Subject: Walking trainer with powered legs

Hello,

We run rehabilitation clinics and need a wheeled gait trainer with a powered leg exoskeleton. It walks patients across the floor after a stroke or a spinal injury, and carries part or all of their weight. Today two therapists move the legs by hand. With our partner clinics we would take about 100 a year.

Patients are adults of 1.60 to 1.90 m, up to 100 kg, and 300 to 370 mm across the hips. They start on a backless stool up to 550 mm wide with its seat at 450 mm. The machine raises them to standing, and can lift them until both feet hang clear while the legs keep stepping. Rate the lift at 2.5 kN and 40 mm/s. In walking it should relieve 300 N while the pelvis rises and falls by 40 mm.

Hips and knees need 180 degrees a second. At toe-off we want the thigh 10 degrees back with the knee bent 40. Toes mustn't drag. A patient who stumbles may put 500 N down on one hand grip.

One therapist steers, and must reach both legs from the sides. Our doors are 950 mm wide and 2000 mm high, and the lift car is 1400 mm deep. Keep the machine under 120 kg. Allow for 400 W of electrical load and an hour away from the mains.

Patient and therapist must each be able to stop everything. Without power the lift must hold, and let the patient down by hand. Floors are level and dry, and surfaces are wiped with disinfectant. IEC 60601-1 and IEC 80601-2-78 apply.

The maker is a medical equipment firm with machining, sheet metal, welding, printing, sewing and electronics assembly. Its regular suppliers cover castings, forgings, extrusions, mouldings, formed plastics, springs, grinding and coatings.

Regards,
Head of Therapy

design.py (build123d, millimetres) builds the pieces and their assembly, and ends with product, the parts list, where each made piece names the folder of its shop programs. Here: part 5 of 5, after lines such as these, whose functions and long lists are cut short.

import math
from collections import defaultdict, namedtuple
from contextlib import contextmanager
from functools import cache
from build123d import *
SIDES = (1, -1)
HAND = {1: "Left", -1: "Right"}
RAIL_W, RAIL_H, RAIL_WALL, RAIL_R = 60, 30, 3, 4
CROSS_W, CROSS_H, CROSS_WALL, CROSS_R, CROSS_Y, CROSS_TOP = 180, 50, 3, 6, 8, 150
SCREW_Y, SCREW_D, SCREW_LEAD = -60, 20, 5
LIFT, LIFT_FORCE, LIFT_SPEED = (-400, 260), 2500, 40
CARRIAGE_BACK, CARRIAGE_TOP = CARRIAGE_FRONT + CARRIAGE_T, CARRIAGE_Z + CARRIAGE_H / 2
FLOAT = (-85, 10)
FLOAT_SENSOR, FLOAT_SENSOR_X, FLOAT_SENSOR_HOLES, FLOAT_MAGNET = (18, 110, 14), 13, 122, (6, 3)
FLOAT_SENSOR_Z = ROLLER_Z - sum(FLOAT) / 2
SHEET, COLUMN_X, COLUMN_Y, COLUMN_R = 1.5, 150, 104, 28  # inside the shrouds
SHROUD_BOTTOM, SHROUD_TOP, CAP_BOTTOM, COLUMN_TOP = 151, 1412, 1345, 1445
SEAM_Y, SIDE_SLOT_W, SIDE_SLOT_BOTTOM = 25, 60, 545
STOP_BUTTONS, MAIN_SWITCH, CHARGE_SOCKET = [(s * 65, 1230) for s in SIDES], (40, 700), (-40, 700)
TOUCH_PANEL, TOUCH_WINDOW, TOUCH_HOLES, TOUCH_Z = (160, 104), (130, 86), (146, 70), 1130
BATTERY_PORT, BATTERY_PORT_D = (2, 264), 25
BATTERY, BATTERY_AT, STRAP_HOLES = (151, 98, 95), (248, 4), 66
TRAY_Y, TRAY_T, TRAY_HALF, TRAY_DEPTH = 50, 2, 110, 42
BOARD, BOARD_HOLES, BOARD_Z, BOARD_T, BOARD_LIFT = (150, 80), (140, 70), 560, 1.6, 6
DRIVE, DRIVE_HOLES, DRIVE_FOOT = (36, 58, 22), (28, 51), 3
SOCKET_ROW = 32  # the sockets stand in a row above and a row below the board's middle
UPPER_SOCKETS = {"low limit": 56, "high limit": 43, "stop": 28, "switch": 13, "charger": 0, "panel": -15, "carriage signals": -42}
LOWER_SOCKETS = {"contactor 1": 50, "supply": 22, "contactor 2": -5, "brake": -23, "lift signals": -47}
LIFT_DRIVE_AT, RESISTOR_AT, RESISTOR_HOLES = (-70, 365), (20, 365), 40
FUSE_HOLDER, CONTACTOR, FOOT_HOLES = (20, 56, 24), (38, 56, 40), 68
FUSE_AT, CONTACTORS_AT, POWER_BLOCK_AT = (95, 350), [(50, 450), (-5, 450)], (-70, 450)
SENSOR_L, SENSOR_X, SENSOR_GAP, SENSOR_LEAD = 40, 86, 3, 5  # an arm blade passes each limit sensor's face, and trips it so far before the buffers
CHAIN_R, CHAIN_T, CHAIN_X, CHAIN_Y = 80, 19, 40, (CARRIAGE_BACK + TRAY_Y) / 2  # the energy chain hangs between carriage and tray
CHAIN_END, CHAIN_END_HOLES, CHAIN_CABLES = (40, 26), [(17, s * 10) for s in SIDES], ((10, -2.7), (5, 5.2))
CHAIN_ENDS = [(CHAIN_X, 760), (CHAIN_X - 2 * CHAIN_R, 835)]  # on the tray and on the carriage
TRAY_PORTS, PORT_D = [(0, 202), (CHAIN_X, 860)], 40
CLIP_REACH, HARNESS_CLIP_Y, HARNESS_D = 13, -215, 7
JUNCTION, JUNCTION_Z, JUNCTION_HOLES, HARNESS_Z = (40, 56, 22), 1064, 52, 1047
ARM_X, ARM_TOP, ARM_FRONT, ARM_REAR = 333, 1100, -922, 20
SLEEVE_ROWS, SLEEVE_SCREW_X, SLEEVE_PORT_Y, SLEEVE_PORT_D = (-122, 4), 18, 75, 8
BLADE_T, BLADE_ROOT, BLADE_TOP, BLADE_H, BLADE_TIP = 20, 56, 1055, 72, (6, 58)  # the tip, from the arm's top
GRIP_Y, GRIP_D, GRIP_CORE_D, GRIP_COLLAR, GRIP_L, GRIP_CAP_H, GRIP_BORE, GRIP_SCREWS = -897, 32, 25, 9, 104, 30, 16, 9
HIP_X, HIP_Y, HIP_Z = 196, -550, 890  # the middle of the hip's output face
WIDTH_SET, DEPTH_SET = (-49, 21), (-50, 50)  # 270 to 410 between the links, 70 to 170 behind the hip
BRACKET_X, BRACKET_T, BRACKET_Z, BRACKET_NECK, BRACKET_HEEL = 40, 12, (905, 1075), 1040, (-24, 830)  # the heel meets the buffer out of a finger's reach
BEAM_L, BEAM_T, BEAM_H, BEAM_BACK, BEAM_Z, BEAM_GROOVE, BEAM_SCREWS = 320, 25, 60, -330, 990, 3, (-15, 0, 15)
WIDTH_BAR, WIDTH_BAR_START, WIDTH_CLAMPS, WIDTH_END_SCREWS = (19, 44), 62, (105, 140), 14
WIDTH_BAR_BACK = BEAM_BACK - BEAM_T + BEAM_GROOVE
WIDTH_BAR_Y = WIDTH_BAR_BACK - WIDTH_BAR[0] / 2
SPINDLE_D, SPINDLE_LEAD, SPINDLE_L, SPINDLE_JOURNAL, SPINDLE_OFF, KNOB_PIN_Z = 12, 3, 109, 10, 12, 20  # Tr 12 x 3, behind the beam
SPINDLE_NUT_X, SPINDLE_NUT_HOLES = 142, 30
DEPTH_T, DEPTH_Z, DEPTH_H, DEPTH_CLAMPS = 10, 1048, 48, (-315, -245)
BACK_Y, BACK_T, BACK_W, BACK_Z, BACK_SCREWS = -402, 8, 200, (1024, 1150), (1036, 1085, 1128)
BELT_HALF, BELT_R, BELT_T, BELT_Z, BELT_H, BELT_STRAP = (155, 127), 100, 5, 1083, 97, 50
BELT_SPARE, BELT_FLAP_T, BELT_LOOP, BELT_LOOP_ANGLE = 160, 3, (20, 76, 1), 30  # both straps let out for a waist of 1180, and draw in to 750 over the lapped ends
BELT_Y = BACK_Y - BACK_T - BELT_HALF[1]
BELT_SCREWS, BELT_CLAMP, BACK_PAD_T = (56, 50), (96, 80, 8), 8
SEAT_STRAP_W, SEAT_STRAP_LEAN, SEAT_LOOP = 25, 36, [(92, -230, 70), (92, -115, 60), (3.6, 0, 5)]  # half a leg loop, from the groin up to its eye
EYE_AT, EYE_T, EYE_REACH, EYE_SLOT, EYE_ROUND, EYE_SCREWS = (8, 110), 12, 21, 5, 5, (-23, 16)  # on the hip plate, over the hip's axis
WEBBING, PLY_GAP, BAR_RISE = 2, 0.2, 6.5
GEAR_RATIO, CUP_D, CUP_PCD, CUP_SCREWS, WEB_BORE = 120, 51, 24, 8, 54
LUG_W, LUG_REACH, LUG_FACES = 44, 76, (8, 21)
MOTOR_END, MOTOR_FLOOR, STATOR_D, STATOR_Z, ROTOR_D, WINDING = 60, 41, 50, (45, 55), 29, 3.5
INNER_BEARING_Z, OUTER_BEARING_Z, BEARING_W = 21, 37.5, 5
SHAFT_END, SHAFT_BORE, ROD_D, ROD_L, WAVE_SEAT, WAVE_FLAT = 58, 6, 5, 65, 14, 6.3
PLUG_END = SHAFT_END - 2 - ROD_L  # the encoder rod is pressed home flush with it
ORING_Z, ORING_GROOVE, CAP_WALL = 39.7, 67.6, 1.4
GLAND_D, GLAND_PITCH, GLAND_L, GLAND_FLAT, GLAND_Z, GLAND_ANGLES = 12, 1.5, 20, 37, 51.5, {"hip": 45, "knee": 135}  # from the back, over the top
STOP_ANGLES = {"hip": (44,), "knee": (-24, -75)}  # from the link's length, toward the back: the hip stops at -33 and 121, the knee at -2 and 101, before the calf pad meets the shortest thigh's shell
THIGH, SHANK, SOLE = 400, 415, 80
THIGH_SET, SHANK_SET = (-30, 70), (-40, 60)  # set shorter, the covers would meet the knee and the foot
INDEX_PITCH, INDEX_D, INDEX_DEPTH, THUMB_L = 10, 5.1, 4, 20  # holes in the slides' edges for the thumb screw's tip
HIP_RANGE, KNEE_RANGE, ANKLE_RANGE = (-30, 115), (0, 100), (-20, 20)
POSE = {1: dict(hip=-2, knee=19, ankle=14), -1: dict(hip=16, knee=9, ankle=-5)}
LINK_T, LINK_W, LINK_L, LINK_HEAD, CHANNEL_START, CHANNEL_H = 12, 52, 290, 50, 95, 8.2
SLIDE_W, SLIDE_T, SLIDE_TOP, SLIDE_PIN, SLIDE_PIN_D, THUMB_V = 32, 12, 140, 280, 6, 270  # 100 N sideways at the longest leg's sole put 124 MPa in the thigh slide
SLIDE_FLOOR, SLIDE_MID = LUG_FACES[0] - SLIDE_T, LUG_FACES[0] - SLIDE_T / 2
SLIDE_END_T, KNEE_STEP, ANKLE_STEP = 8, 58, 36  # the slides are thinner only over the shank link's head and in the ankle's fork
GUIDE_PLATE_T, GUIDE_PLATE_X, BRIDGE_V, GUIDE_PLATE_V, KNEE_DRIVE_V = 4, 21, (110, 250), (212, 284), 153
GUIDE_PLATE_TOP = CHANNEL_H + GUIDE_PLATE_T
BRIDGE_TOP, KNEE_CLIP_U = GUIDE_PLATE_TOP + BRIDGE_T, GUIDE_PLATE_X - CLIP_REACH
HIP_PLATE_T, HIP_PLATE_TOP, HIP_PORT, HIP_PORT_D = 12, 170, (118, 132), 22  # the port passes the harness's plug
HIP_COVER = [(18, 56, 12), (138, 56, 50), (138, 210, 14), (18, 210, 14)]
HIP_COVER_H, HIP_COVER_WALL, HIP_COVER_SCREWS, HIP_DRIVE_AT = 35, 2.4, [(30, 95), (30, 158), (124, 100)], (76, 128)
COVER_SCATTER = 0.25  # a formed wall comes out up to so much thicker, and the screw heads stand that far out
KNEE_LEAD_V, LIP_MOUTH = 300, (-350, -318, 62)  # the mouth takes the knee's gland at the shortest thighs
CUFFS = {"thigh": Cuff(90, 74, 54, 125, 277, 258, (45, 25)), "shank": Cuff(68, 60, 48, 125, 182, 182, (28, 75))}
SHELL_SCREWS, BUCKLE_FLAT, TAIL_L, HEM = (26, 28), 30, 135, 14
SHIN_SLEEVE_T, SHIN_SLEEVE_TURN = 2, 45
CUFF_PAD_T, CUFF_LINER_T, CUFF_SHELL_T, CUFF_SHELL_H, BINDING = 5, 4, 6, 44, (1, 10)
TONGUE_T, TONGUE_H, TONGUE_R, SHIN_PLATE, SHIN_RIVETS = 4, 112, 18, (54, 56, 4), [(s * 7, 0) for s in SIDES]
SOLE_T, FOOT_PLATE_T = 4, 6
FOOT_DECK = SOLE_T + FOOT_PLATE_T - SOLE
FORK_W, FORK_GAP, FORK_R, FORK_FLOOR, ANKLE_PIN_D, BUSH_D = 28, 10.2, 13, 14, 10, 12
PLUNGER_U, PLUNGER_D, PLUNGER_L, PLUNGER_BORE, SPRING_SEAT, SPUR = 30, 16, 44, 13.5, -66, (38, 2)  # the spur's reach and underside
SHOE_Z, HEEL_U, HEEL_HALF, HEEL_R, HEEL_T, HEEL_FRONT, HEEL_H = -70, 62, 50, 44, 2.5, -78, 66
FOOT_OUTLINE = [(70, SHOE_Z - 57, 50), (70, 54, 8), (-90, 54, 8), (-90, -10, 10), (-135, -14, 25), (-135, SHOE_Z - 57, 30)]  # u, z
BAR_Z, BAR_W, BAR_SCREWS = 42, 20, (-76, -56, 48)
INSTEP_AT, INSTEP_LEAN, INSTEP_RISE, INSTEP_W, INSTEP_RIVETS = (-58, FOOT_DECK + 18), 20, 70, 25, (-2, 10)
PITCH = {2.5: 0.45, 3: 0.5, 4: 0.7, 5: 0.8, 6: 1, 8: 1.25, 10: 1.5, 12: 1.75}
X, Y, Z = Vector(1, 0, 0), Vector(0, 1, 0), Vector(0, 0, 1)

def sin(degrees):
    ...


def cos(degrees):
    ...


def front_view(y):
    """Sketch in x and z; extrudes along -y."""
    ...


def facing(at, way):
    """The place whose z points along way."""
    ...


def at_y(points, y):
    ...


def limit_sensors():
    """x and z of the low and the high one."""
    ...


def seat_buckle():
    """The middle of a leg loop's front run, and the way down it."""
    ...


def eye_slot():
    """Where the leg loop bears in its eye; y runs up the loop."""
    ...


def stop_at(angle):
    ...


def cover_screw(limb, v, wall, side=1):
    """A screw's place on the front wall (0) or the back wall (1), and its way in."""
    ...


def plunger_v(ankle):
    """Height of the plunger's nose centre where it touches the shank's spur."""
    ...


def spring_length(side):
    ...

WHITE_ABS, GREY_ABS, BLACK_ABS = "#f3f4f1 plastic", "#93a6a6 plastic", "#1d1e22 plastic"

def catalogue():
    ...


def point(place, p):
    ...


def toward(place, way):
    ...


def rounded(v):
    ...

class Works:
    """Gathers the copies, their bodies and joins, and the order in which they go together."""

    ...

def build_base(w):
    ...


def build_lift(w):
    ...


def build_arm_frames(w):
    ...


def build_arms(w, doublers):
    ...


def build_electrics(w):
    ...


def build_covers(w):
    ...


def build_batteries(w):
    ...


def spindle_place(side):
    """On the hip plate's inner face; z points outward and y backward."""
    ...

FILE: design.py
def build_pelvis(w):
    w.fasten(w.put("Pelvis beam", Pos(0, BEAM_BACK, BEAM_Z), "carriage", -Y))
    # With its two screws eased, each width slide is wound in or out by its knob.
    for s, hand in HAND.items():
        name, mount = f"{hand.lower()} hip width", f"{hand.lower()} hip mount"
        slide = w.put("Width slide", Pos(0, WIDTH_BAR_Y, BEAM_Z) * Rot(0, 0, 90 - s * 90), mount, -Y)
        inner, outer = w.screws("ISO4762 M8x35", [Vector(s * x, WIDTH_BAR_BACK - WIDTH_BAR[0], BEAM_Z) for x in WIDTH_CLAMPS], Y, "carriage", True)
        w.joint(name, "slide", "carriage", mount, (s * WIDTH_CLAMPS[0], WIDTH_BAR_Y, BEAM_Z), X * s, WIDTH_SET, holds_by=[f"Washer M8-{len(w.places['Washer M8'])}", slide.name])
        w.ends(name, WIDTH_SET, (slide, outer), (slide, inner))
        knob = f"{hand.lower()} width knob"
        spindle, nut = w.put_unit([("Width spindle", knob), ("Width nut", "carriage", Pos(0, 0, SPINDLE_NUT_X - HIP_X - LUG_FACES[1]))], spindle_place(s), Y, 40)
        w.fasten(nut)
        w.joint(knob, "hinge", mount, knob, point(spindle.place, (0, 0, HIP_PLATE_T / 2)), X * s, [x * 360 / SPINDLE_LEAD for x in WIDTH_SET])
        w.couples.append({"follows": name, "drive": knob, "ratio": SPINDLE_LEAD / 360, "between": [nut.name, spindle.name], "unit": True})
        w.named[knob] = spindle
    with w.group("back support", Z, 160):
        slides = w.put_all("Depth slide", [Pos(s * (BRACKET_X + (BRACKET_T + DEPTH_T) / 2), 0, 0) for s in SIDES], "back support", None)
        plate = w.put("Back plate", Pos(0, BACK_Y, 0), "back support", -Y)
        w.fasten(plate, 0)
        belt = w.put("Waist belt", Pos(0, BELT_Y, BELT_Z), "back support", -Y)
        inside = BACK_Y - BACK_T - BELT_T
        clamp = w.put("Belt clamp", Pos(0, inside, BELT_Z), "back support", Z, 120)
        w.fasten(plate, 1)
        w.put("Back pad", Pos(0, inside - BELT_CLAMP[2], BELT_Z), "back support", Z, 140, ("glue", clamp))
        w.put("Belt flap", belt.place, "back support", Z, 120, ("sew", belt))
        edges = [belt.place * Rot(0, turn, 0) * Pos(0, 0, s * (BELT_H - BINDING[1]) / 2) for turn in (180, 0) for s in SIDES]
        w.put_all("Belt binding", edges, "back support", -Y, 200, ("sew", belt))
        w.buckle("Belt", belt.place * front_view(-BELT_HALF[1] - WEBBING).location, *(("Belt strap", belt.place * Rot(0, turn, 0), ("sew", belt)) for turn in (180, 0)))
        for s in SIDES:
            loop = belt.place * Pos(s * (BELT_HALF[0] - BELT_R), BELT_R - BELT_HALF[1], 0) * Rot(0, 0, s * BELT_LOOP_ANGLE) * Pos(0, -BELT_R, 0)
            w.put("Belt loop", loop, "back support", toward(loop, -Y), 30, ("sew", belt))
    for s, slide in zip(SIDES, slides):
        front, rear = w.screws("ISO4762 M8x22", [Vector(s * (BRACKET_X + BRACKET_T / 2 + DEPTH_T), y, DEPTH_Z) for y in DEPTH_CLAMPS], X * -s, "carriage", True)
    w.joint("hip depth", "slide", "carriage", "back support", (0, DEPTH_CLAMPS[0], DEPTH_Z), Y, DEPTH_SET, holds_by=[f"Washer M8-{len(w.places['Washer M8'])}", slide.name])
    w.ends("hip depth", DEPTH_SET, (slide, rear), (slide, front))
    for s in SIDES:
        w.fasten(w.put("Harness clip", Pos(s * (BRACKET_X + CLIP_REACH), HARNESS_CLIP_Y, BRACKET_Z[1]) * Rot(0, 0, 90 + s * 90), "carriage", Z, 40))


def build_module(w, name, place, clock, case, output):
    """One drive: case holds the housing and output the flexspline; clock is the angle of the lead's gland."""
    rotor, out = f"{name} rotor", toward(place, Z)
    lifted = lambda z: place * Pos(0, 0, z)
    turned, spun_to = place * Rot(0, 0, clock), w.named[name]
    housing = w.put("Joint housing", place, case)
    _, ring = w.put_unit([("Bearing ring", case, Rot(0, 0, 0)), ("Output ring", output, spun_to)], place, -out, 30)
    flexspline = w.put("Flexspline", place * spun_to, output, out, 50)
    with w.group(f"{name} plug", out, 70):
        plug = w.put("Output plug", place, output)
        rod = w.put("Encoder rod", lifted(PLUG_END), output, out, 50, ("press", plug))
    w.join("press", plug, ring)
    w.join("press", plug, flexspline)
    w.fasten(flexspline)  # once the plug has centred it
    w.put("Circular spline", place, case, out, 40)
    with w.group(f"{name} shaft", out, 50):  # each bearing is pressed by its turning ring, and its standing ring slides
        shaft = w.put("Motor shaft", place, rotor)
        wave = w.put("Wave generator", place, rotor, out, 40, ("press", shaft))
        _, outer = w.put_unit([("6800 inner ring", output), ("6800 outer ring", rotor)], lifted(INNER_BEARING_Z), -out, 20)
        inner, _ = w.put_unit([("6801 inner ring", rotor), ("6801 outer ring", case)], lifted(OUTER_BEARING_Z), out, 40)
        w.join("press", outer, shaft)
        w.join("press", inner, shaft)
    w.put("Bearing shim", lifted(OUTER_BEARING_Z + BEARING_W), case, out, 30)
    with w.group(f"{name} motor", out, 40):
        motor = w.put("Motor housing", turned, case)
        w.put("Housing O-ring", lifted(ORING_Z), case, -out, 20)
        stator = w.put("Stator", place, case, out, 30, ("glue", motor))
    w.fasten(motor)
    w.put("Motor gland", turned * Plane((0, GLAND_FLAT, GLAND_Z), X, Y).location, case, toward(turned, Y), 20)
    w.put("Rotor spacer", place, rotor, out, 30)
    magnets = w.put("Rotor", place, rotor, out, 30, ("glue", shaft))
    w.put("Ring magnet", place, rotor, out, 20, ("glue", shaft))
    w.put("Disc magnet", lifted(SHAFT_END - 2), output, out, 20, ("glue", rod))
    w.fasten(w.put("Encoder board", turned * Pos(0, 0, MOTOR_END + BOARD_T) * Rot(180, 0, 0), case, out, 20))
    w.fasten(w.put("End cap", turned, case, out, 20))
    w.joint(rotor, "hinge", case, rotor, point(place, (0, 0, OUTER_BEARING_Z)), w.named["axis"])
    w.couples.append({"follows": rotor, "drive": name, "ratio": -GEAR_RATIO, "between": [wave.name, flexspline.name], "unit": True})
    w.drives.append({"joint": name, "by": [stator.name, magnets.name], "rated": 36, "peak": 107, "speed": 180, "brake": False})
    return housing


def build_link(w, side, joint, place, body):
    out = toward(place, Z)
    with w.group(f"{HAND[side]} {joint} link", -out, 40):  # the pins are pressed into the bare link over a hollow anvil, which spares the output bearing
        link = w.put("Link", place, body)
        pins = [place * Pos(*stop_at(side * a), -LINK_T) for a in STOP_ANGLES[joint]]
        w.put_all("Stop pin", pins, body, -out, 40, ("press", link))
        slide_pin = w.put("Slide pin", place * Pos(0, -SLIDE_PIN, -LINK_T), body, -out, 30, ("press", link))
    w.fasten(link)
    return slide_pin


def close_link(w, side, limb, place, body, lower, slide, pin, travel):
    """Guide plate, thumb screw and cover of a thigh or a shank, and its length setting."""
    hand, out, front = HAND[side], toward(place, Z), toward(place, X * -side)
    w.fasten(w.put("Guide plate", place, body, out))
    if limb == "thigh":
        w.fasten(w.put("Servo drive", place * Pos(0, -KNEE_DRIVE_V, GUIDE_PLATE_TOP), body, out), screw="ISO7380 M3x6")
    for level in ("upper", "lower"):
        with w.group(f"{hand} {level} {limb} bridge", out):
            bridge = w.put(f"{hand} {level} {limb} bridge", place, body)
            w.inserts(bridge)
        if (limb, level) == ("thigh", "lower"):  # takes a pull on the knee lead's loop off its plug
            w.screws("ISO4762 M4x16", [point(place, (-side * GUIDE_PLATE_X, -BRIDGE_V[1], BRIDGE_TOP))], -out, body)
            w.fasten(w.put("Harness clip", place * Pos(side * KNEE_CLIP_U, -BRIDGE_V[1], BRIDGE_TOP) * Rot(0, 0, 90 - side * 90), body, out, 30), screw="ISO4762 M4x20")
        else:
            w.fasten(bridge)
    name, lock = f"{hand.lower()} {limb} length", f"{hand.lower()} {limb} lock"
    thumb = w.put("Thumb screw", facing(point(place, (-side * (SLIDE_W / 2 - INDEX_DEPTH + THUMB_L), -THUMB_V, SLIDE_MID)), front), lock, front, 40)
    with w.group(f"{hand} {limb} cover", out, 90):
        cover = w.put(f"{hand} {limb} cover", place, body)
        if limb == "thigh":
            w.put(f"{hand} knee lip", place, body, -out, 70, ("glue", cover))
    for at, way in (cover_screw(limb, -v, wall, side) for v in BRIDGE_V for wall in (0, 1)):
        w.screws("ISO7380 M3x6", [point(place, at - way * COVER_SCATTER)], toward(place, way), body)
    w.joint(lock, "screw", body, lock, point(place, (-side * LINK_W / 2, -THUMB_V, SLIDE_MID)), front, (0, 18 * 360), pitch=PITCH[5], comes_out=True)
    w.joint(name, "slide", body, lower, point(place, (0, -THUMB_V, SLIDE_MID)), toward(place, -Y), travel, holds_by=[thumb.name, slide.name], after={"lift": 100, lock: INDEX_DEPTH / PITCH[5] * 360})
    w.ends(name, travel, (slide, pin), (slide, pin))


def build_cuff(w, side, limb, place, body):
    c, name, out = CUFFS[limb], limb.title() + " cuff", toward(place, Z)
    inward = -LINK_T - CUFF_SHELL_T - WEBBING - c.width
    upright = place * Plane((0, -c.strap_v, inward), Z * side, Y).location
    handed = place * Plane((0, -c.strap_v, inward), Z, Y * side).location
    front, up = toward(upright, -Y), toward(upright, Z)
    w.fasten(w.put(f"{name} shell", handed, body, -out, 50))
    with w.group(f"{HAND[side]} {name}", front - out, 50):
        pad = w.put(f"{name} pad", (upright if limb == "thigh" else handed) * Pos(0, 0, c.strap_v - c.v), body)
        for s in SIDES:
            w.put(f"{name} binding", pad.place * Pos(0, 0, s * (c.height - BINDING[1]) / 2), body, toward(pad.place, Z * s), 20, ("sew", pad))
        seat = front_view(-c.depth - WEBBING) if limb == "thigh" else Plane((-c.width - WEBBING, 0, 0), Y, -X)
        strap = w.buckle("Cuff", handed * seat.location, (f"{name} strap", handed, ("sew", pad)))
        if limb == "thigh":
            r = c.width - BUCKLE_FLAT
            at = upright * Pos(side * BUCKLE_FLAT, r - c.depth, 12) * Rot(0, 0, side * 35) * Pos(0, -r - 2 * WEBBING - PLY_GAP, 0) * Rot(0, side * 12, 0)
            tail = w.put("Strap tail", at, body, toward(at, -Y), 30, ("sew", strap))
            w.put("Tail hem", at * Pos(0, -WEBBING, -TAIL_L), body, toward(at, -Y), 30, ("sew", tail))
        else:
            sleeve = w.put("Shin sleeve", handed, body, front, 30, ("sew", strap))
            plate = w.put("Shin plate", upright * Pos(0, -c.depth - WEBBING - SHIN_SLEEVE_T, 0), body, front, 30, ("sew", sleeve))
            w.put_all("Shin rivet", [plate.place * facing(at, -Y) for at in at_y(SHIN_RIVETS, -SHIN_PLATE[2])], body, front, 20)
    keeper, rear = (w.put("Strap keeper", handed * Plane(way * reach, way.cross(Z), -way).location, body, toward(handed, -way), 20) for way, reach in ((X, c.width), (Y, c.depth)))
    w.fasten(keeper)
    w.fasten(rear, screw="ISO7380 M5x10", aside=-up * c.height)
    with w.group(f"{HAND[side]} {name} liner", -up, c.height + 5):
        liner = w.put(f"{name} liner", pad.place, body)
        if limb == "shank":
            w.put("Shin tongue", upright, body, up, 100, ("sew", liner))
    w.join("glue", liner, pad)  # by self-adhesive hook-and-loop tape


def build_leg_loop(w, side, plate):
    eye = w.put("Harness eye", Plane(point(plate.place, (side * EYE_AT[0], EYE_AT[1], 0)), X * side, Y * -side).location, plate.body, X * -side, 30)
    w.fasten(plate, 2)
    place, (at, down) = eye.place * eye_slot() * Rot(0, side * 90, 0), seat_buckle()
    strap = w.buckle("Seat", place * Plane(at, down, down.cross(Z)).offset(WEBBING).location, ("Seat strap", place, ("tie", eye)))
    w.put("Seat pad", place, plate.body, toward(place, Z * -side), 50, ("sew", strap))

def build_foot(w, side, place):
    hand = HAND[side]
    foot, plunger_body, name = f"{hand.lower()} foot", f"{hand.lower()} plunger", f"{hand.lower()} ankle"
    out, up = toward(place, Z), toward(place, Y)
    handed = lambda z: place * Pos(0, 0, z) * Rot(0, 90 - side * 90, 0)
    standing = lambda u, v, z: place * Plane((side * u, v, z), X * side, Y).location
    with w.group(f"{hand} foot", -up, 60):
        plate = w.put(f"{hand} foot plate", place, foot)
        cup = w.put("Heel cup", standing(0, FOOT_DECK, SHOE_Z), foot, up, 30, ("weld", plate))
        w.put("Heel trim", cup.place, foot, up, 30, ("glue", cup))
        strap = w.put("Instep strap", standing(*INSTEP_AT, SHOE_Z) * Rot(0, -INSTEP_LEAN, 90 - side * 90), foot, up, 100)
        buckle, _ = w.put_unit([("Instep buckle", foot), ("Ladder strap", foot)], strap.place, toward(strap.place, Z), 100)
        w.join("sew", buckle, strap)
        for s in SIDES:
            w.put_all("Rivet", [strap.place * facing((0, s * (HEEL_HALF + HEEL_T + WEBBING), z), Y * s) for z in INSTEP_RIVETS], foot, toward(strap.place, Y * s), 20)
        fork = w.put("Ankle fork", handed(SLIDE_MID), foot, up, 100)
        w.put("Side bar", handed(BAR_Z), foot, up, 100)
        w.fasten(plate)
        w.put("Sole", place * Pos(0, SOLE_T / 2 - SOLE, 0) * Rot(0, 0, 90 - side * 90), foot, -up, 20, ("glue", plate))
        spring = w.put(f"{hand} ankle spring", standing(PLUNGER_U, SPRING_SEAT, SLIDE_MID), plunger_body, up, 90)
        plunger = w.put("Plunger", standing(PLUNGER_U, plunger_v(POSE[side]["ankle"]), SLIDE_MID), plunger_body, up, 60)
    pin = w.put("Ankle pin", place * Pos(0, 0, SLIDE_MID + FORK_W / 2), foot, out, 45)
    w.put("E-clip", place * Pos(0, 0, SLIDE_MID - FORK_W / 2 - 1.25) * Rot(0, 0, -90), foot, up, 25, ("snap", pin))
    span = [a - POSE[side]["ankle"] for a in ANKLE_RANGE]
    w.joint(name, "hinge", f"{name} mount", foot, point(place, (0, 0, SLIDE_MID)), -X, span, holds_by="load", after={"lift": 100})
    w.joint(plunger_body, "slide", foot, plunger_body, plunger.place.position, up, [plunger_v(a) - plunger_v(POSE[side]["ankle"]) for a in ANKLE_RANGE])
    w.springs.append({"copy": spring.name, "from": [foot, rounded(spring.place.position)], "to": [plunger_body, rounded(point(spring.place, (0, 0, spring_length(side))))]})
    return fork, plunger, span


def leg_places(side):
    """Hip mount, thigh, knee mount, shank, ankle mount and foot; z points outward and y up."""
    pose, forward = POSE[side], lambda angle: Rot(0, 0, -side * angle)
    hip = Plane((side * HIP_X, HIP_Y, HIP_Z), Y * side, X * side).location
    thigh = hip * forward(pose["hip"])
    knee = thigh * Pos(0, -THIGH, 0)
    shank = knee * forward(-pose["knee"])
    ankle = shank * Pos(0, -SHANK, 0)
    return hip, thigh, knee, shank, ankle, ankle * forward(pose["ankle"])


def build_leg(w, side):
    hand, pose, out = HAND[side], POSE[side], X * side
    hip, thigh, knee, shank, ankle, foot = leg_places(side)
    body = {part: f"{hand.lower()} {part}" for part in ("hip", "hip mount", "thigh", "knee", "knee mount", "shank", "ankle", "ankle mount")}
    on_hip = lambda u, v, z: hip * Pos(side * u, v, z)
    plate_top = LUG_FACES[1] + HIP_PLATE_T
    w.named |= {body["hip"]: hip.inverse() * thigh, body["knee"]: knee.inverse() * shank, "axis": -X}
    with w.group(f"{hand} leg", path=[[side * 34, 0, 0], [0, -700, 0]]):
        with w.group(f"{hand} hip drive"):
            build_module(w, body["hip"], hip, side * (GLAND_ANGLES["hip"] - 90), body["hip mount"], body["thigh"])
        plate = w.put(f"{hand} hip plate", on_hip(0, 0, LUG_FACES[1]), body["hip mount"], out, 60)
        w.fasten(plate, 0)
        w.put("Hip grommet", on_hip(*HIP_PORT, LUG_FACES[1]), body["hip mount"], -out, 30, ("snap", plate))
        w.fasten(w.put("Servo drive", on_hip(*HIP_DRIVE_AT, plate_top), body["hip mount"], out))
        with w.group(f"{hand} hip cover", out):
            cover = w.put(f"{hand} hip cover", on_hip(0, 0, plate_top), body["hip mount"])
            w.inserts(cover)
            w.put("Hip cover back", on_hip((HIP_COVER[0][0] + HIP_COVER[1][0]) / 2, HIP_PLATE_TOP, plate_top), body["hip mount"], -out, 20, ("glue", cover))
        w.screws("ISO4762 M3x16", [on_hip(u, v, LUG_FACES[1]).position for u, v in HIP_COVER_SCREWS], out, body["hip mount"])
        thigh_pin = build_link(w, side, "hip", thigh, body["thigh"])
        w.named["axis"] = X
        with w.group(f"{hand} knee drive", out, 60):
            build_module(w, body["knee"], knee, side * (GLAND_ANGLES["knee"] - 90), body["knee mount"], body["shank"])
            thigh_slide = w.put("Thigh slide", knee, body["knee mount"], -out, 30)
            w.fasten(thigh_slide)
        shank_pin = build_link(w, side, "knee", shank, body["shank"])
        with w.group(f"{hand} shank slide", out, 60):
            shank_slide = w.put("Shank slide", ankle if side > 0 else ankle * Pos(0, 0, 2 * SLIDE_MID) * Rot(0, 180, 0), body["ankle mount"])
            for k in SIDES:
                w.put("Ankle bush", ankle * facing((0, 0, SLIDE_MID + k * SLIDE_END_T / 2), Z * k), body["ankle mount"], out * k, 20, ("press", shank_slide))
        fork, plunger, span = build_foot(w, side, foot)
        close_link(w, side, "thigh", thigh, body["thigh"], body["knee mount"], thigh_slide, thigh_pin, THIGH_SET)
        close_link(w, side, "shank", shank, body["shank"], body["ankle mount"], shank_slide, shank_pin, SHANK_SET)
        build_cuff(w, side, "thigh", thigh, body["thigh"])
        build_cuff(w, side, "shank", shank, body["shank"])
    w.fasten(plate, 1)
    spindle = w.named[f"{hand.lower()} width knob"]
    knob = w.put("Width knob", spindle.place, spindle.body, out, 30)
    w.put("Knob pin", spindle.place * facing((0, 0, KNOB_PIN_Z), Y), spindle.body, Y, 30, ("press", spindle, knob))
    build_leg_loop(w, side, plate)
    w.joint(body["hip"], "hinge", body["hip mount"], body["thigh"], point(hip, (0, 0, 5)), -X, [a - pose["hip"] for a in HIP_RANGE])
    w.joint(body["knee"], "hinge", body["knee mount"], body["shank"], point(knee, (0, 0, 5)), X, [a - pose["knee"] for a in KNEE_RANGE])
    w.ends(body["ankle"], span, (shank_slide, fork), (shank_slide, fork))
    w.followers.append({"joint": f"{hand.lower()} plunger", "between": [plunger.name, shank_slide.name], "toward": 1})


def lay_cables(w):
    run = lambda body, *points: [(body, p) for p in points]
    board, above = TRAY_Y + TRAY_T + BOARD_LIFT + BOARD_T, 86
    sockets = {name: (x, z) for row, z in ((UPPER_SOCKETS, SOCKET_ROW), (LOWER_SOCKETS, -SOCKET_ROW)) for name, x in row.items()}
    plug = lambda name, aside=0, y=above: [(sockets[name][0] + aside, depth, BOARD_Z + sockets[name][1]) for depth in (y, board + 1)]
    post, posts_z = BATTERY_AT[0] - 62, CROSS_TOP + BATTERY[2] + 5
    wy, wz = BATTERY_PORT
    (dx, dz), (hx, hz), (px, pz), socket = LIFT_DRIVE_AT, FUSE_AT, POWER_BLOCK_AT, TRAY_Y + TRAY_T + 13
    fuse_half, block_half, block_side, contactor_side = FUSE_HOLDER[1] / 2, JUNCTION[1] / 2, JUNCTION[0] / 2, CONTACTOR[0] / 2
    ends = {1: [(hx, socket, wz + 5), (hx, socket, hz - fuse_half)], -1: [(px - 28, socket, wz + 5), (px - 28, socket, dz + 30), (px - 14, socket, pz - block_half)]}
    for s, colour in ((1, "red rubber"), (-1, "black rubber")):
        w.cable(6, *run("frame", (s * post, BATTERY_AT[1] + 30, posts_z), (s * 170, wy + 3, wz + 3), (s * 120, wy + 3, wz + 3), *ends[s]), finish=colour)
    link = [(post, BATTERY_AT[1] - 30, posts_z), (170, wy - 3, wz - 3)]
    w.cable(6, *run("frame", *link, *[(-x, y, z) for x, y, z in reversed(link)]), finish="red rubber")
    (first, cz), (second, _) = CONTACTORS_AT
    w.cable(6, *run("frame", (hx, socket, hz + fuse_half), (hx, socket, cz), (first + contactor_side, socket, cz)), finish="red rubber")
    for start, end in ((first - contactor_side, second + contactor_side), (second - contactor_side, px + block_side)):
        w.cable(6, *run("frame", (start, socket, cz), (end, socket, cz)), finish="red rubber")
    for k, (x, z) in enumerate(CONTACTORS_AT, 1):
        w.cable(4, *run("frame", (x, above, z + CONTACTOR[1] / 2), *plug(f"contactor {k}")))
    w.cable(3, *run("frame", (hx - 6, socket + 7, hz + fuse_half), (hx - 14, 96, 420), (hx - 14, 96, 500), *plug("supply", 4, 96)), finish="red rubber")
    w.cable(4, *run("frame", (px + 12, socket, pz + block_half), (px + 14, 96, 505), *plug("supply", -2, 96)))
    w.cable(6, *run("frame", (dx, socket, dz + 28), (dx, socket, pz - block_half)))
    w.cable(5, *run("frame", (dx + 7, socket, dz + 28), (dx + 7, socket, dz + 38), (dx + 25, above, dz + 55), *plug("lift signals")))
    motor_port, chain_port = (z for _, z in TRAY_PORTS)
    w.cable(7, *run("frame", (dx, socket, dz - 28), (dx, socket, 290), (-5, 84, motor_port), (-5, SCREW_Y + 42, motor_port)))
    w.cable(4, *run("frame", *plug("brake", y=97)[::-1], (sockets["brake"][0], 97, 290), (6, 90, motor_port), (6, SCREW_Y + 42, motor_port)))
    w.cable(3, *run("frame", (dx + DRIVE[0] / 2, socket, dz), (RESISTOR_AT[0] - 8, socket - 3, dz)))
    (ax, az), (bx, _) = STOP_BUTTONS
    w.cable(4, *run("frame", (ax, 72, az - 10), (ax, 72, 680), *plug("stop")))
    w.cable(4, *run("frame", (ax - 10, 72, az), (bx + 10, 72, az)))
    for (x, z), back, name in ((MAIN_SWITCH, 17, "switch"), (CHARGE_SOCKET, 13, "charger")):
        w.cable(4, *run("frame", (x, COLUMN_Y + SHEET - back, z), (x, 72, z), (sockets[name][0], above, 620), *plug(name)))
    (x, low), (_, high) = limit_sensors()
    tail = CARRIAGE_BACK + BLADE_T + SENSOR_GAP + SENSOR_L
    w.cable(3, *run("frame", (x, tail, low), (x, 94, low), *plug("low limit", y=94)))
    w.cable(3, *run("frame", (x, tail, high), (x, 94, high), (x + 8, 94, high - 60), (x + 8, 94, 720), *plug("high limit", y=94)))
    w.cable(4, *run("frame", (sockets["panel"][0], 94, TOUCH_Z - TOUCH_WINDOW[1] / 2), *plug("panel", y=94)))
    (fx, fz), (mx, mz), half = *CHAIN_ENDS, CHAIN_END[0] / 2
    hang = mz - half + LIFT[0] / 2 - CHAIN_R - 15  # the loop gives the lift its whole stroke
    box_low, box_top = JUNCTION_Z - block_half, JUNCTION_Z + block_half
    power = [(px - 8, socket, pz + block_half), (px - 20, 80, 540), (px - 20, 80, 640)]
    for (d, k), start in zip(CHAIN_CABLES, (power, [*plug("carriage signals")[::-1], (sockets["carriage signals"][0], 82, 640)])):
        fixed = [*start, (-56 + 2 * k, 80, 700), (-56 + 2 * k, 80, 760), (-20, 80, chain_port - k), (fx - k, 80, chain_port - k), (fx - k, CHAIN_Y, chain_port - k), (fx - k, CHAIN_Y, hang + k)]
        moving = [(mx + k, CHAIN_Y, hang + k), (mx + k, CHAIN_Y, mz + 60 - k), (k, CARRIAGE_BACK + 12, 975 - k), (k, CARRIAGE_BACK + 12, box_low)]
        w.cable(d, *run("frame", *fixed), *run("carriage", *moving))
    # The chain's links are drawn as a plain sheath
    w.cable(CHAIN_T, *run("frame", (fx, CHAIN_Y, fz - half), (fx, CHAIN_Y, hang)), *run("carriage", (mx, CHAIN_Y, hang), (mx, CHAIN_Y, mz - half)), finish=BLACK_ABS)
    w.cable(3, *run("carriage", (FLOAT_SENSOR_X, CARRIAGE_BACK + DRIVE_FOOT, FLOAT_SENSOR_Z + 45), (FLOAT_SENSOR_X, CARRIAGE_BACK + 16, FLOAT_SENSOR_Z + 45), (FLOAT_SENSOR_X, CARRIAGE_BACK + 16, box_low)))
    gland = lambda joint, *radii: [(r * cos(GLAND_ANGLES[joint]), r * sin(GLAND_ANGLES[joint]), GLAND_Z) for r in (*radii, STATOR_D / 2)]
    for s, hand in HAND.items():
        hip, thigh, knee, *_ = leg_places(s)
        on = lambda place, part, *points: [(f"{hand.lower()} {part}", point(place, (s * u, v, z))) for u, v, z in points]
        clip_x, clip_z, over = BRACKET_X + CLIP_REACH, BRACKET_Z[1] + 6.5, CARRIAGE_TOP + 18
        (du, dv), deck = HIP_DRIVE_AT, LUG_FACES[1] + HIP_PLATE_T
        w.cable(HARNESS_D, *run("carriage", (s * 9, CARRIAGE_BACK + 14, box_top), (s * 9, CARRIAGE_BACK + 14, over), (s * 54, -2, over), (s * 54, -45, HARNESS_Z + 30), (s * BRACKET_X, -82, HARNESS_Z),
                                (s * BRACKET_X, -132, HARNESS_Z), (s * BRACKET_X, -168, clip_z), (s * clip_x, HARNESS_CLIP_Y + 18, clip_z), (s * clip_x, HARNESS_CLIP_Y - 30, clip_z), (s * 125, -330, 1075)),
                *on(hip, "hip mount", (*HIP_PORT, -45), (*HIP_PORT, deck + 24), (HIP_PORT[0] + 4, dv + 62, deck + 22), (du, dv + 62, deck + 13), (du, dv + 28, deck + 13)))
        w.cable(HARNESS_D, *on(hip, "hip mount", (du - 5, dv - 28, deck + 13), *gland("hip", 100)))
        w.cable(6, *on(hip, "hip mount", (du + 5, dv - 28, deck + 13), (du + 5, dv - 60, deck + 15), (56, 38, 61), (42, 26, 68)),
                *on(thigh, "thigh", (30, 18, 70), (0, 0, 71), (0, -50, 71), (0, -98, GUIDE_PLATE_TOP + 13), (0, 28 - KNEE_DRIVE_V, GUIDE_PLATE_TOP + 13)))
        w.cable(HARNESS_D, *on(thigh, "thigh", (0, -28 - KNEE_DRIVE_V, GUIDE_PLATE_TOP + 13), (0, -198, GUIDE_PLATE_TOP + 13), (KNEE_CLIP_U, 18 - BRIDGE_V[1], BRIDGE_TOP + 6.5),
                               (KNEE_CLIP_U, -KNEE_LEAD_V, BRIDGE_TOP + 6.5), (-104, 4 - KNEE_LEAD_V, 26)),
                *on(knee, "knee mount", (-104, 62, 48), *gland("knee", 88)))
        arm, inside, flat, on_blade = s * ARM_X, ARM_TOP - RAIL_H / 2 + 1, CARRIAGE_BACK + 2, BLADE_TOP + 2
        w.cable(3, *run("carriage", (s * block_side, flat, box_top - 12), (s * 45, flat, box_top - 12), (s * 75, flat, on_blade), (s * 110, SEAM_Y, on_blade), (s * 175, SEAM_Y, on_blade), (s * 190, 45, on_blade + 6),
                        (s * 270, 104, 1050), (arm, 104, 1050), (arm, SLEEVE_PORT_Y, 1050), (arm, SLEEVE_PORT_Y, inside), (arm, GRIP_Y, inside), (arm, GRIP_Y, ARM_TOP + GRIP_L + GRIP_CAP_H - 18)))


def gait(left, right, **more):
    return {f"{HAND[s].lower()} {joint}": angle - POSE[s][joint] for s, angles in ((1, left), (-1, right)) for joint, angle in zip(POSE[s], angles)} | more


def reach_down(hip, knee, ankle):
    """From the hip down to the lowest point of the sole."""
    pitch = hip - knee + ankle
    return THIGH * cos(hip) + SHANK * cos(hip - knee) + SOLE * cos(pitch) + max(u * sin(pitch) for u, *_ in FOOT_OUTLINE)


def session():
    """Two steps on the floor, in which the float follows the pelvis while the lift raises the unloading; then the lift takes the feet off the floor at its own speed, and the legs step on."""
    step = [((0, 6, 6), (24, 60, 5)), ((-10, 16, 16), (20, 5, 0)), ((4, 48, 8), (12, 14, 2))]  # the leg that stands first, and the other
    ahead = lambda hip, knee, _: THIGH * sin(hip) + SHANK * sin(hip - knee)
    stance = [ahead(*leg) for leg in (step[2][1], step[0][0], step[1][0], step[1][1])]
    strides, lift, roll, moves = [stance[0] - stance[1], stance[1] - stance[2], stance[3] - stance[0]], 0, 0, []
    for side in (-1, 1):
        for legs, stride, clearance in zip(step, strides, (5, 10, 6)):
            roll, lift = roll + round(stride), lift + 12
            height = max(reach_down(*leg) for leg in legs) + clearance
            moves.append({"move": gait(*legs[::side], lift=lift, float=round(height - HIP_Z - lift), roll=roll), "seconds": 0.45, "steady": True})
    for legs in (((40, 70, 5), (10, 30, 15)), ((-8, 12, 5), (60, 85, 5)), ((80, 95, 5), (-8, 12, 5)), ((-8, 12, 5), (80, 95, 5)), ((5, 10, 5), (5, 10, 5))):
        lift += 0.8 * LIFT_SPEED
        moves.append({"move": gait(*legs, lift=lift, float=FLOAT[0]), "seconds": 0.8, "steady": True})
    return moves


if __name__ == "__main__":
    works = Works(catalogue())
    build_base(works)
    build_lift(works)
    arm_doublers = build_arm_frames(works)
    build_electrics(works)
    build_covers(works)
    build_batteries(works)
    build_pelvis(works)
    for leg in SIDES:
        build_leg(works, leg)
    build_arms(works, arm_doublers)
    lay_cables(works)

    def copies(name):
        return [place * works.pieces[name].shape for place in works.places[name]]

    assembly = Compound(children=[
        *copies("Cross member"),  # Cross member
        *copies("Column pad"),  # Column pad
        *copies("Rivet nut M5"),  # Rivet nut M5
        *copies("Base rail"),  # Base rail
        *copies("Castor pad"),  # Castor pad
        *copies("Rail lug"),  # Rail lug
        *copies("Nose cap"),  # Nose cap
        *copies("Insert M4"),  # Insert M4
        *copies("Button screw M4x35"),  # Button screw M4x35
        *copies("Rail plug"),  # Rail plug
        *copies("Castor plate"),  # Castor plate
        *copies("Castor fork"),  # Castor fork
        *copies("Castor wheel"),  # Castor wheel
        *copies("Button screw M6x10"),  # Button screw M6x10
        *copies("Braked castor plate"),  # Braked castor plate
        *copies("Braked castor fork"),  # Braked castor fork
        *copies("Braked castor wheel"),  # Braked castor wheel
        *copies("Button screw M8x16"),  # Button screw M8x16
        *copies("Foot dowel"),  # Foot dowel
        *copies("Spine foot"),  # Spine foot
        *copies("Upright"),  # Upright
        *copies("Head plate"),  # Head plate
        *copies("Rail seat"),  # Rail seat
        *copies("Shroud boss"),  # Shroud boss
        *copies("Cap screw M10x20"),  # Cap screw M10x20
        *copies("Guide rail"),  # Guide rail
        *copies("Cap screw M5x16"),  # Cap screw M5x16
        *copies("Guide block"),  # Guide block
        *copies("Drive bar"),  # Drive bar
        *copies("Cap screw M6x20"),  # Cap screw M6x20
        *copies("Lift motor"),  # Lift motor
        *copies("Lift motor shaft"),  # Lift motor shaft
        *copies("Motor key"),  # Motor key
        *copies("Coupling"),  # Coupling
        *copies("Drive block"),  # Drive block
        *copies("Cap screw M5x30"),  # Cap screw M5x30
        *copies("Ball screw"),  # Ball screw
        *copies("Ball nut"),  # Ball nut
        *copies("Nut block"),  # Nut block
        *copies("Float magnet"),  # Float magnet
        *copies("Spring guide"),  # Spring guide
        *copies("Float buffer"),  # Float buffer
        *copies("Float spring"),  # Float spring
        *copies("Spring yoke"),  # Spring yoke
        *copies("Fixed support"),  # Fixed support
        *copies("Fixed support race"),  # Fixed support race
        *copies("Lock nut"),  # Lock nut
        *copies("Screw key"),  # Screw key
        *copies("Cap screw M5x25"),  # Cap screw M5x25
        *copies("Cap screw M4x12"),  # Cap screw M4x12
        *copies("Cap screw M8x35"),  # Cap screw M8x35
        *copies("Support plate"),  # Support plate
        *copies("Floating support"),  # Floating support
        *copies("Floating support race"),  # Floating support race
        *copies("Heavy washer M8"),  # Heavy washer M8
        *copies("Cap screw M8x20"),  # Cap screw M8x20
        *copies("End buffer"),  # End buffer
        *copies("Top buffer"),  # Top buffer
        *copies("Carriage plate"),  # Carriage plate
        *copies("Pelvis bracket"),  # Pelvis bracket
        *copies("Cap screw M5x12"),  # Cap screw M5x12
        *copies("Cap screw M8x30"),  # Cap screw M8x30
        *copies("Float roller"),  # Float roller
        *copies("Roller pin"),  # Roller pin
        *copies("Junction box"),  # Junction box
        *copies("Button screw M3x8"),  # Button screw M3x8
        *copies("Moving chain end"),  # Moving chain end
        *copies("Button screw M4x10"),  # Button screw M4x10
        *copies("Float sensor"),  # Float sensor
        *copies("Arm sleeve"),  # Arm sleeve
        *copies("Sleeve doubler"),  # Sleeve doubler
        *copies("Arm gusset"),  # Arm gusset
        *copies("Arm blade"),  # Arm blade
        *copies("Sleeve grommet"),  # Sleeve grommet
        *copies("Sleeve plug"),  # Sleeve plug
        *copies("Sleeve collar"),  # Sleeve collar
        *copies("Electronics tray"),  # Electronics tray
        *copies("Board standoff"),  # Board standoff
        *copies("Clinch nut M3"),  # Clinch nut M3
        *copies("Clinch nut M4"),  # Clinch nut M4
        *copies("Tray grommet"),  # Tray grommet
        *copies("Main board"),  # Main board
        *copies("Button screw M3x6"),  # Button screw M3x6
        *copies("Servo drive"),  # Servo drive
        *copies("Braking resistor"),  # Braking resistor
        *copies("Fuse holder"),  # Fuse holder
        *copies("Power block"),  # Power block
        *copies("Contactor"),  # Contactor
        *copies("Limit sensor"),  # Limit sensor
        *copies("Sensor nut"),  # Sensor nut
        *copies("Fixed chain end"),  # Fixed chain end
        *copies("Button screw M5x10"),  # Button screw M5x10
        *copies("Front shroud"),  # Front shroud
        *copies("Slot panel"),  # Slot panel
        *copies("Front brush"),  # Front brush
        *copies("Vent filter"),  # Vent filter
        *copies("Battery grommet"),  # Battery grommet
        *copies("Button screw M4x8"),  # Button screw M4x8
        *copies("Side brush"),  # Side brush
        *copies("Cap band"),  # Cap band
        *copies("Cap lid"),  # Cap lid
        *copies("Blanking plug"),  # Blanking plug
        *copies("Rear shroud"),  # Rear shroud
        *copies("Stop button"),  # Stop button
        *copies("Stop button nut"),  # Stop button nut
        *copies("Main switch"),  # Main switch
        *copies("Charge socket"),  # Charge socket
        *copies("Socket nut"),  # Socket nut
        *copies("Touch panel"),  # Touch panel
        *copies("Battery"),  # Battery
        *copies("Battery strap"),  # Battery strap
        *copies("Button screw M5x12"),  # Button screw M5x12
        *copies("Left battery housing"),  # Left battery housing
        *copies("Left end panel"),  # Left end panel
        *copies("Button screw M4x6"),  # Button screw M4x6
        *copies("Right battery housing"),  # Right battery housing
        *copies("Right end panel"),  # Right end panel
        *copies("Pelvis beam"),  # Pelvis beam
        *copies("Cap screw M6x30"),  # Cap screw M6x30
        *copies("Width slide"),  # Width slide
        *copies("Washer M8"),  # Washer M8
        *copies("Width spindle"),  # Width spindle
        *copies("Width nut"),  # Width nut
        *copies("Depth slide"),  # Depth slide
        *copies("Back plate"),  # Back plate
        *copies("Countersunk screw M5x16"),  # Countersunk screw M5x16
        *copies("Waist belt"),  # Waist belt
        *copies("Belt clamp"),  # Belt clamp
        *copies("Button screw M5x20"),  # Button screw M5x20
        *copies("Back pad"),  # Back pad
        *copies("Belt flap"),  # Belt flap
        *copies("Belt binding"),  # Belt binding
        *copies("Belt buckle"),  # Belt buckle
        *copies("Belt buckle tongue"),  # Belt buckle tongue
        *copies("Belt strap"),  # Belt strap
        *copies("Belt loop"),  # Belt loop
        *copies("Cap screw M8x22"),  # Cap screw M8x22
        *copies("Harness clip"),  # Harness clip
        *copies("Joint housing"),  # Joint housing
        *copies("Bearing ring"),  # Bearing ring
        *copies("Output ring"),  # Output ring
        *copies("Flexspline"),  # Flexspline
        *copies("Output plug"),  # Output plug
        *copies("Encoder rod"),  # Encoder rod
        *copies("Circular spline"),  # Circular spline
        *copies("Motor shaft"),  # Motor shaft
        *copies("Wave generator"),  # Wave generator
        *copies("6800 inner ring"),  # 6800 inner ring
        *copies("6800 outer ring"),  # 6800 outer ring
        *copies("6801 inner ring"),  # 6801 inner ring
        *copies("6801 outer ring"),  # 6801 outer ring
        *copies("Bearing shim"),  # Bearing shim
        *copies("Motor housing"),  # Motor housing
        *copies("Housing O-ring"),  # Housing O-ring
        *copies("Stator"),  # Stator
        *copies("Cap screw M3x30"),  # Cap screw M3x30
        *copies("Motor gland"),  # Motor gland
        *copies("Rotor spacer"),  # Rotor spacer
        *copies("Rotor"),  # Rotor
        *copies("Ring magnet"),  # Ring magnet
        *copies("Disc magnet"),  # Disc magnet
        *copies("Encoder board"),  # Encoder board
        *copies("Button screw M2.5x6"),  # Button screw M2.5x6
        *copies("End cap"),  # End cap
        *copies("Button screw M2.5x8"),  # Button screw M2.5x8
        *copies("Left hip plate"),  # Left hip plate
        *copies("Countersunk screw M6x20"),  # Countersunk screw M6x20
        *copies("Hip grommet"),  # Hip grommet
        *copies("Left hip cover"),  # Left hip cover
        *copies("Insert M3"),  # Insert M3
        *copies("Hip cover back"),  # Hip cover back
        *copies("Cap screw M3x16"),  # Cap screw M3x16
        *copies("Link"),  # Link
        *copies("Countersunk screw M5x20"),  # Countersunk screw M5x20
        *copies("Stop pin"),  # Stop pin
        *copies("Slide pin"),  # Slide pin
        *copies("Thigh slide"),  # Thigh slide
        *copies("Countersunk screw M6x25"),  # Countersunk screw M6x25
        *copies("Shank slide"),  # Shank slide
        *copies("Ankle bush"),  # Ankle bush
        *copies("Left foot plate"),  # Left foot plate
        *copies("Heel cup"),  # Heel cup
        *copies("Heel trim"),  # Heel trim
        *copies("Instep strap"),  # Instep strap
        *copies("Instep buckle"),  # Instep buckle
        *copies("Ladder strap"),  # Ladder strap
        *copies("Rivet"),  # Rivet
        *copies("Ankle fork"),  # Ankle fork
        *copies("Side bar"),  # Side bar
        *copies("Sole"),  # Sole
        *copies("Left ankle spring"),  # Left ankle spring
        *copies("Plunger"),  # Plunger
        *copies("Ankle pin"),  # Ankle pin
        *copies("E-clip"),  # E-clip
        *copies("Guide plate"),  # Guide plate
        *copies("Left upper thigh bridge"),  # Left upper thigh bridge
        *copies("Cap screw M4x16"),  # Cap screw M4x16
        *copies("Left lower thigh bridge"),  # Left lower thigh bridge
        *copies("Cap screw M4x20"),  # Cap screw M4x20
        *copies("Thumb screw"),  # Thumb screw
        *copies("Left thigh cover"),  # Left thigh cover
        *copies("Left knee lip"),  # Left knee lip
        *copies("Left upper shank bridge"),  # Left upper shank bridge
        *copies("Left lower shank bridge"),  # Left lower shank bridge
        *copies("Left shank cover"),  # Left shank cover
        *copies("Thigh cuff shell"),  # Thigh cuff shell
        *copies("Countersunk screw M5x12"),  # Countersunk screw M5x12
        *copies("Thigh cuff pad"),  # Thigh cuff pad
        *copies("Thigh cuff binding"),  # Thigh cuff binding
        *copies("Cuff buckle"),  # Cuff buckle
        *copies("Cuff buckle tongue"),  # Cuff buckle tongue
        *copies("Thigh cuff strap"),  # Thigh cuff strap
        *copies("Strap tail"),  # Strap tail
        *copies("Tail hem"),  # Tail hem
        *copies("Strap keeper"),  # Strap keeper
        *copies("Button screw M5x16"),  # Button screw M5x16
        *copies("Thigh cuff liner"),  # Thigh cuff liner
        *copies("Shank cuff shell"),  # Shank cuff shell
        *copies("Shank cuff pad"),  # Shank cuff pad
        *copies("Shank cuff binding"),  # Shank cuff binding
        *copies("Shank cuff strap"),  # Shank cuff strap
        *copies("Shin sleeve"),  # Shin sleeve
        *copies("Shin plate"),  # Shin plate
        *copies("Shin rivet"),  # Shin rivet
        *copies("Shank cuff liner"),  # Shank cuff liner
        *copies("Shin tongue"),  # Shin tongue
        *copies("Cap screw M8x25"),  # Cap screw M8x25
        *copies("Width knob"),  # Width knob
        *copies("Knob pin"),  # Knob pin
        *copies("Harness eye"),  # Harness eye
        *copies("Seat buckle"),  # Seat buckle
        *copies("Seat buckle tongue"),  # Seat buckle tongue
        *copies("Seat strap"),  # Seat strap
        *copies("Seat pad"),  # Seat pad
        *copies("Right hip plate"),  # Right hip plate
        *copies("Right hip cover"),  # Right hip cover
        *copies("Right foot plate"),  # Right foot plate
        *copies("Right ankle spring"),  # Right ankle spring
        *copies("Right upper thigh bridge"),  # Right upper thigh bridge
        *copies("Right lower thigh bridge"),  # Right lower thigh bridge
        *copies("Right thigh cover"),  # Right thigh cover
        *copies("Right knee lip"),  # Right knee lip
        *copies("Right upper shank bridge"),  # Right upper shank bridge
        *copies("Right lower shank bridge"),  # Right lower shank bridge
        *copies("Right shank cover"),  # Right shank cover
        *copies("Arm beam"),  # Arm beam
        *copies("Arm nut bar"),  # Arm nut bar
        *copies("Grip grommet"),  # Grip grommet
        *copies("Pad board"),  # Pad board
        *copies("Pad foam"),  # Pad foam
        *copies("Pad cover"),  # Pad cover
        *copies("Grip core"),  # Grip core
        *copies("Grip sleeve"),  # Grip sleeve
        *copies("Grip cap"),  # Grip cap
        *copies("Thumb button"),  # Thumb button
        *copies("Tapping screw 4.2x13"),  # Tapping screw 4.2x13
        *copies("Arm plug"),  # Arm plug
    ])

    product = {
        "name": "Lower limb rehabilitation exoskeleton walker",
        "yearly": 100,
        "pieces": {name: works.pieces[name].entry for name in works.places},
        "bodies": works.bodies,
        # Screws of drives, legs and carriage are class 10.9 or 12.9, and are set with medium threadlocker.
        "joins": works.joins,
        # Hip and knee each have their whole range. The controller works out the heel's place from both angles and the leg lengths entered at the touch panel (the longest until then),
        # and keeps it 25 off the column; the gait is led from the hip, so that the knee bends fully only once the thigh swings forward.
        # A second controller on the main board works out the heel's place on its own from the motors' encoders, and opens both stop loops, by a relay in each, when it comes nearer.
        "joints": works.joints,
        "stops": works.stops,
        "couples": works.couples,
        "followers": works.followers,
        "springs": works.springs,
        "bends": works.bends,
        # Hip and knee: 0.4 N m, 1.2 peak, through 120:1 at 75%. Lift: 0.64 N m through 5:1 and a lead of 5 gives 3.2 kN, against 1.35 kN with the wearer.
        "drives": works.drives,
        "rolls": {"along": [0, -1, 0], "wheels": works.wheels},
        "tools": [{"on": "Pelvis beam-1", "at": [0, HIP_Y, BELT_Z], "payload_kg": 100}],
        # The wearer hangs in the two leg loops, and by their eyes on hip plates, width slides and pelvis beam; the belt only keeps him upright.
        "carries": [{"on": ["Seat strap-1", "Seat strap-2"], "newtons": 1000}],
        # Battery rail: two 12.8 V packs in series, 25.6 V, 60 A and 120 A for 10 s, on 10 mm2 leads through a 60 A fuse. All five motors take 37 A at their rating and 106 A at their peak.
        # Logic: a 7.5 A branch feeds the main board; behind the main switch come 24 V, 2 A, then 5 V, 0.5 A, and 3.3 V, 0.3 A. The charge socket feeds this branch through a diode and a fuse, all for 3 A, on 3 mm tracks.
        # Drive rail: 25.6 V through two 80 A contactors in series to the power block. The board charges it through 22 ohm first, and closes them only if both mirror contacts showed them open.
        # Stops: the attendant's two buttons and the wearer's two thumb buttons each break both loops. Each loop feeds one contactor's coil and one safe torque off input of all five drives.
        # Lift brake: 24 V 0.3 A from the second loop, through a relay that the first loop holds, to the drive's brake output; 4 mm lead from the main board. Either loop drops it by wiring alone.
        # Touch panel: lift, gait, leg lengths, unloading, battery and faults; 24 V and CAN from the main board, 4 mm lead.
        # Lift motor and encoder: servo drive on the tray, 9 A and 22 A peak on a slow 15 A fuse, 6 mm power and 5 mm signal lead; 7 mm motor cable; the braking resistor hangs on that drive.
        # Limit sensors: 3 mm leads to the main board, which reads them and wires them on to the lift drive's limit inputs. Float sensor: CAN, 3 mm lead to the junction box; the lift stops going down when the spring unloads.
        # Carriage: a 10 mm flexing cable with the drive rail, 28 A and 84 A peak on a slow 40 A fuse, and a 5 mm one with CAN, logic supply and both stop loops, through the energy chain to the junction box.
        # Hip motor and encoder board: servo drive under the hip cover; the 7 mm harness, plugged at both ends, takes 14 A and 42 A peak on a slow 25 A fuse.
        # Knee motor and encoder board: servo drive in the thigh, fed by the 6 mm harness across the hip's axis; its lead has a loop for the thigh's length.
        # Each joint's lead is a 7 mm hybrid: three phases of 1 mm2 (7 A, 21 A peak, which the drive limits by heating) and eight encoder cores, each set in its own screen.
        # Thumb buttons: 3 mm leads through the arm beams to the junction box.
        # Cable ties, and the plugs at the cables' ends, aren't drawn
        "cables": works.cables,
        "order": works.order,
        "show": session(),
        "spec": {"grams": 90000, "volts": 25.6, "watts": 400, "size": [836, 1311, COLUMN_TOP + 1],
                 "loads": [*({"on": f"Harness eye-{k}", "newtons": 620, "way": [-s * sin(SEAT_STRAP_LEAN), 0, -cos(SEAT_STRAP_LEAN)]} for k, s in enumerate(SIDES, 1)),
                           {"on": "Grip core-1", "newtons": 500, "way": [0, 0, -1]}],
                 "work": [{"drive": "lift", "by": "motor", "out": "lift", "travel": LIFT[1] - LIFT[0], "newtons": 1000, "rated": LIFT_FORCE}]},
    }
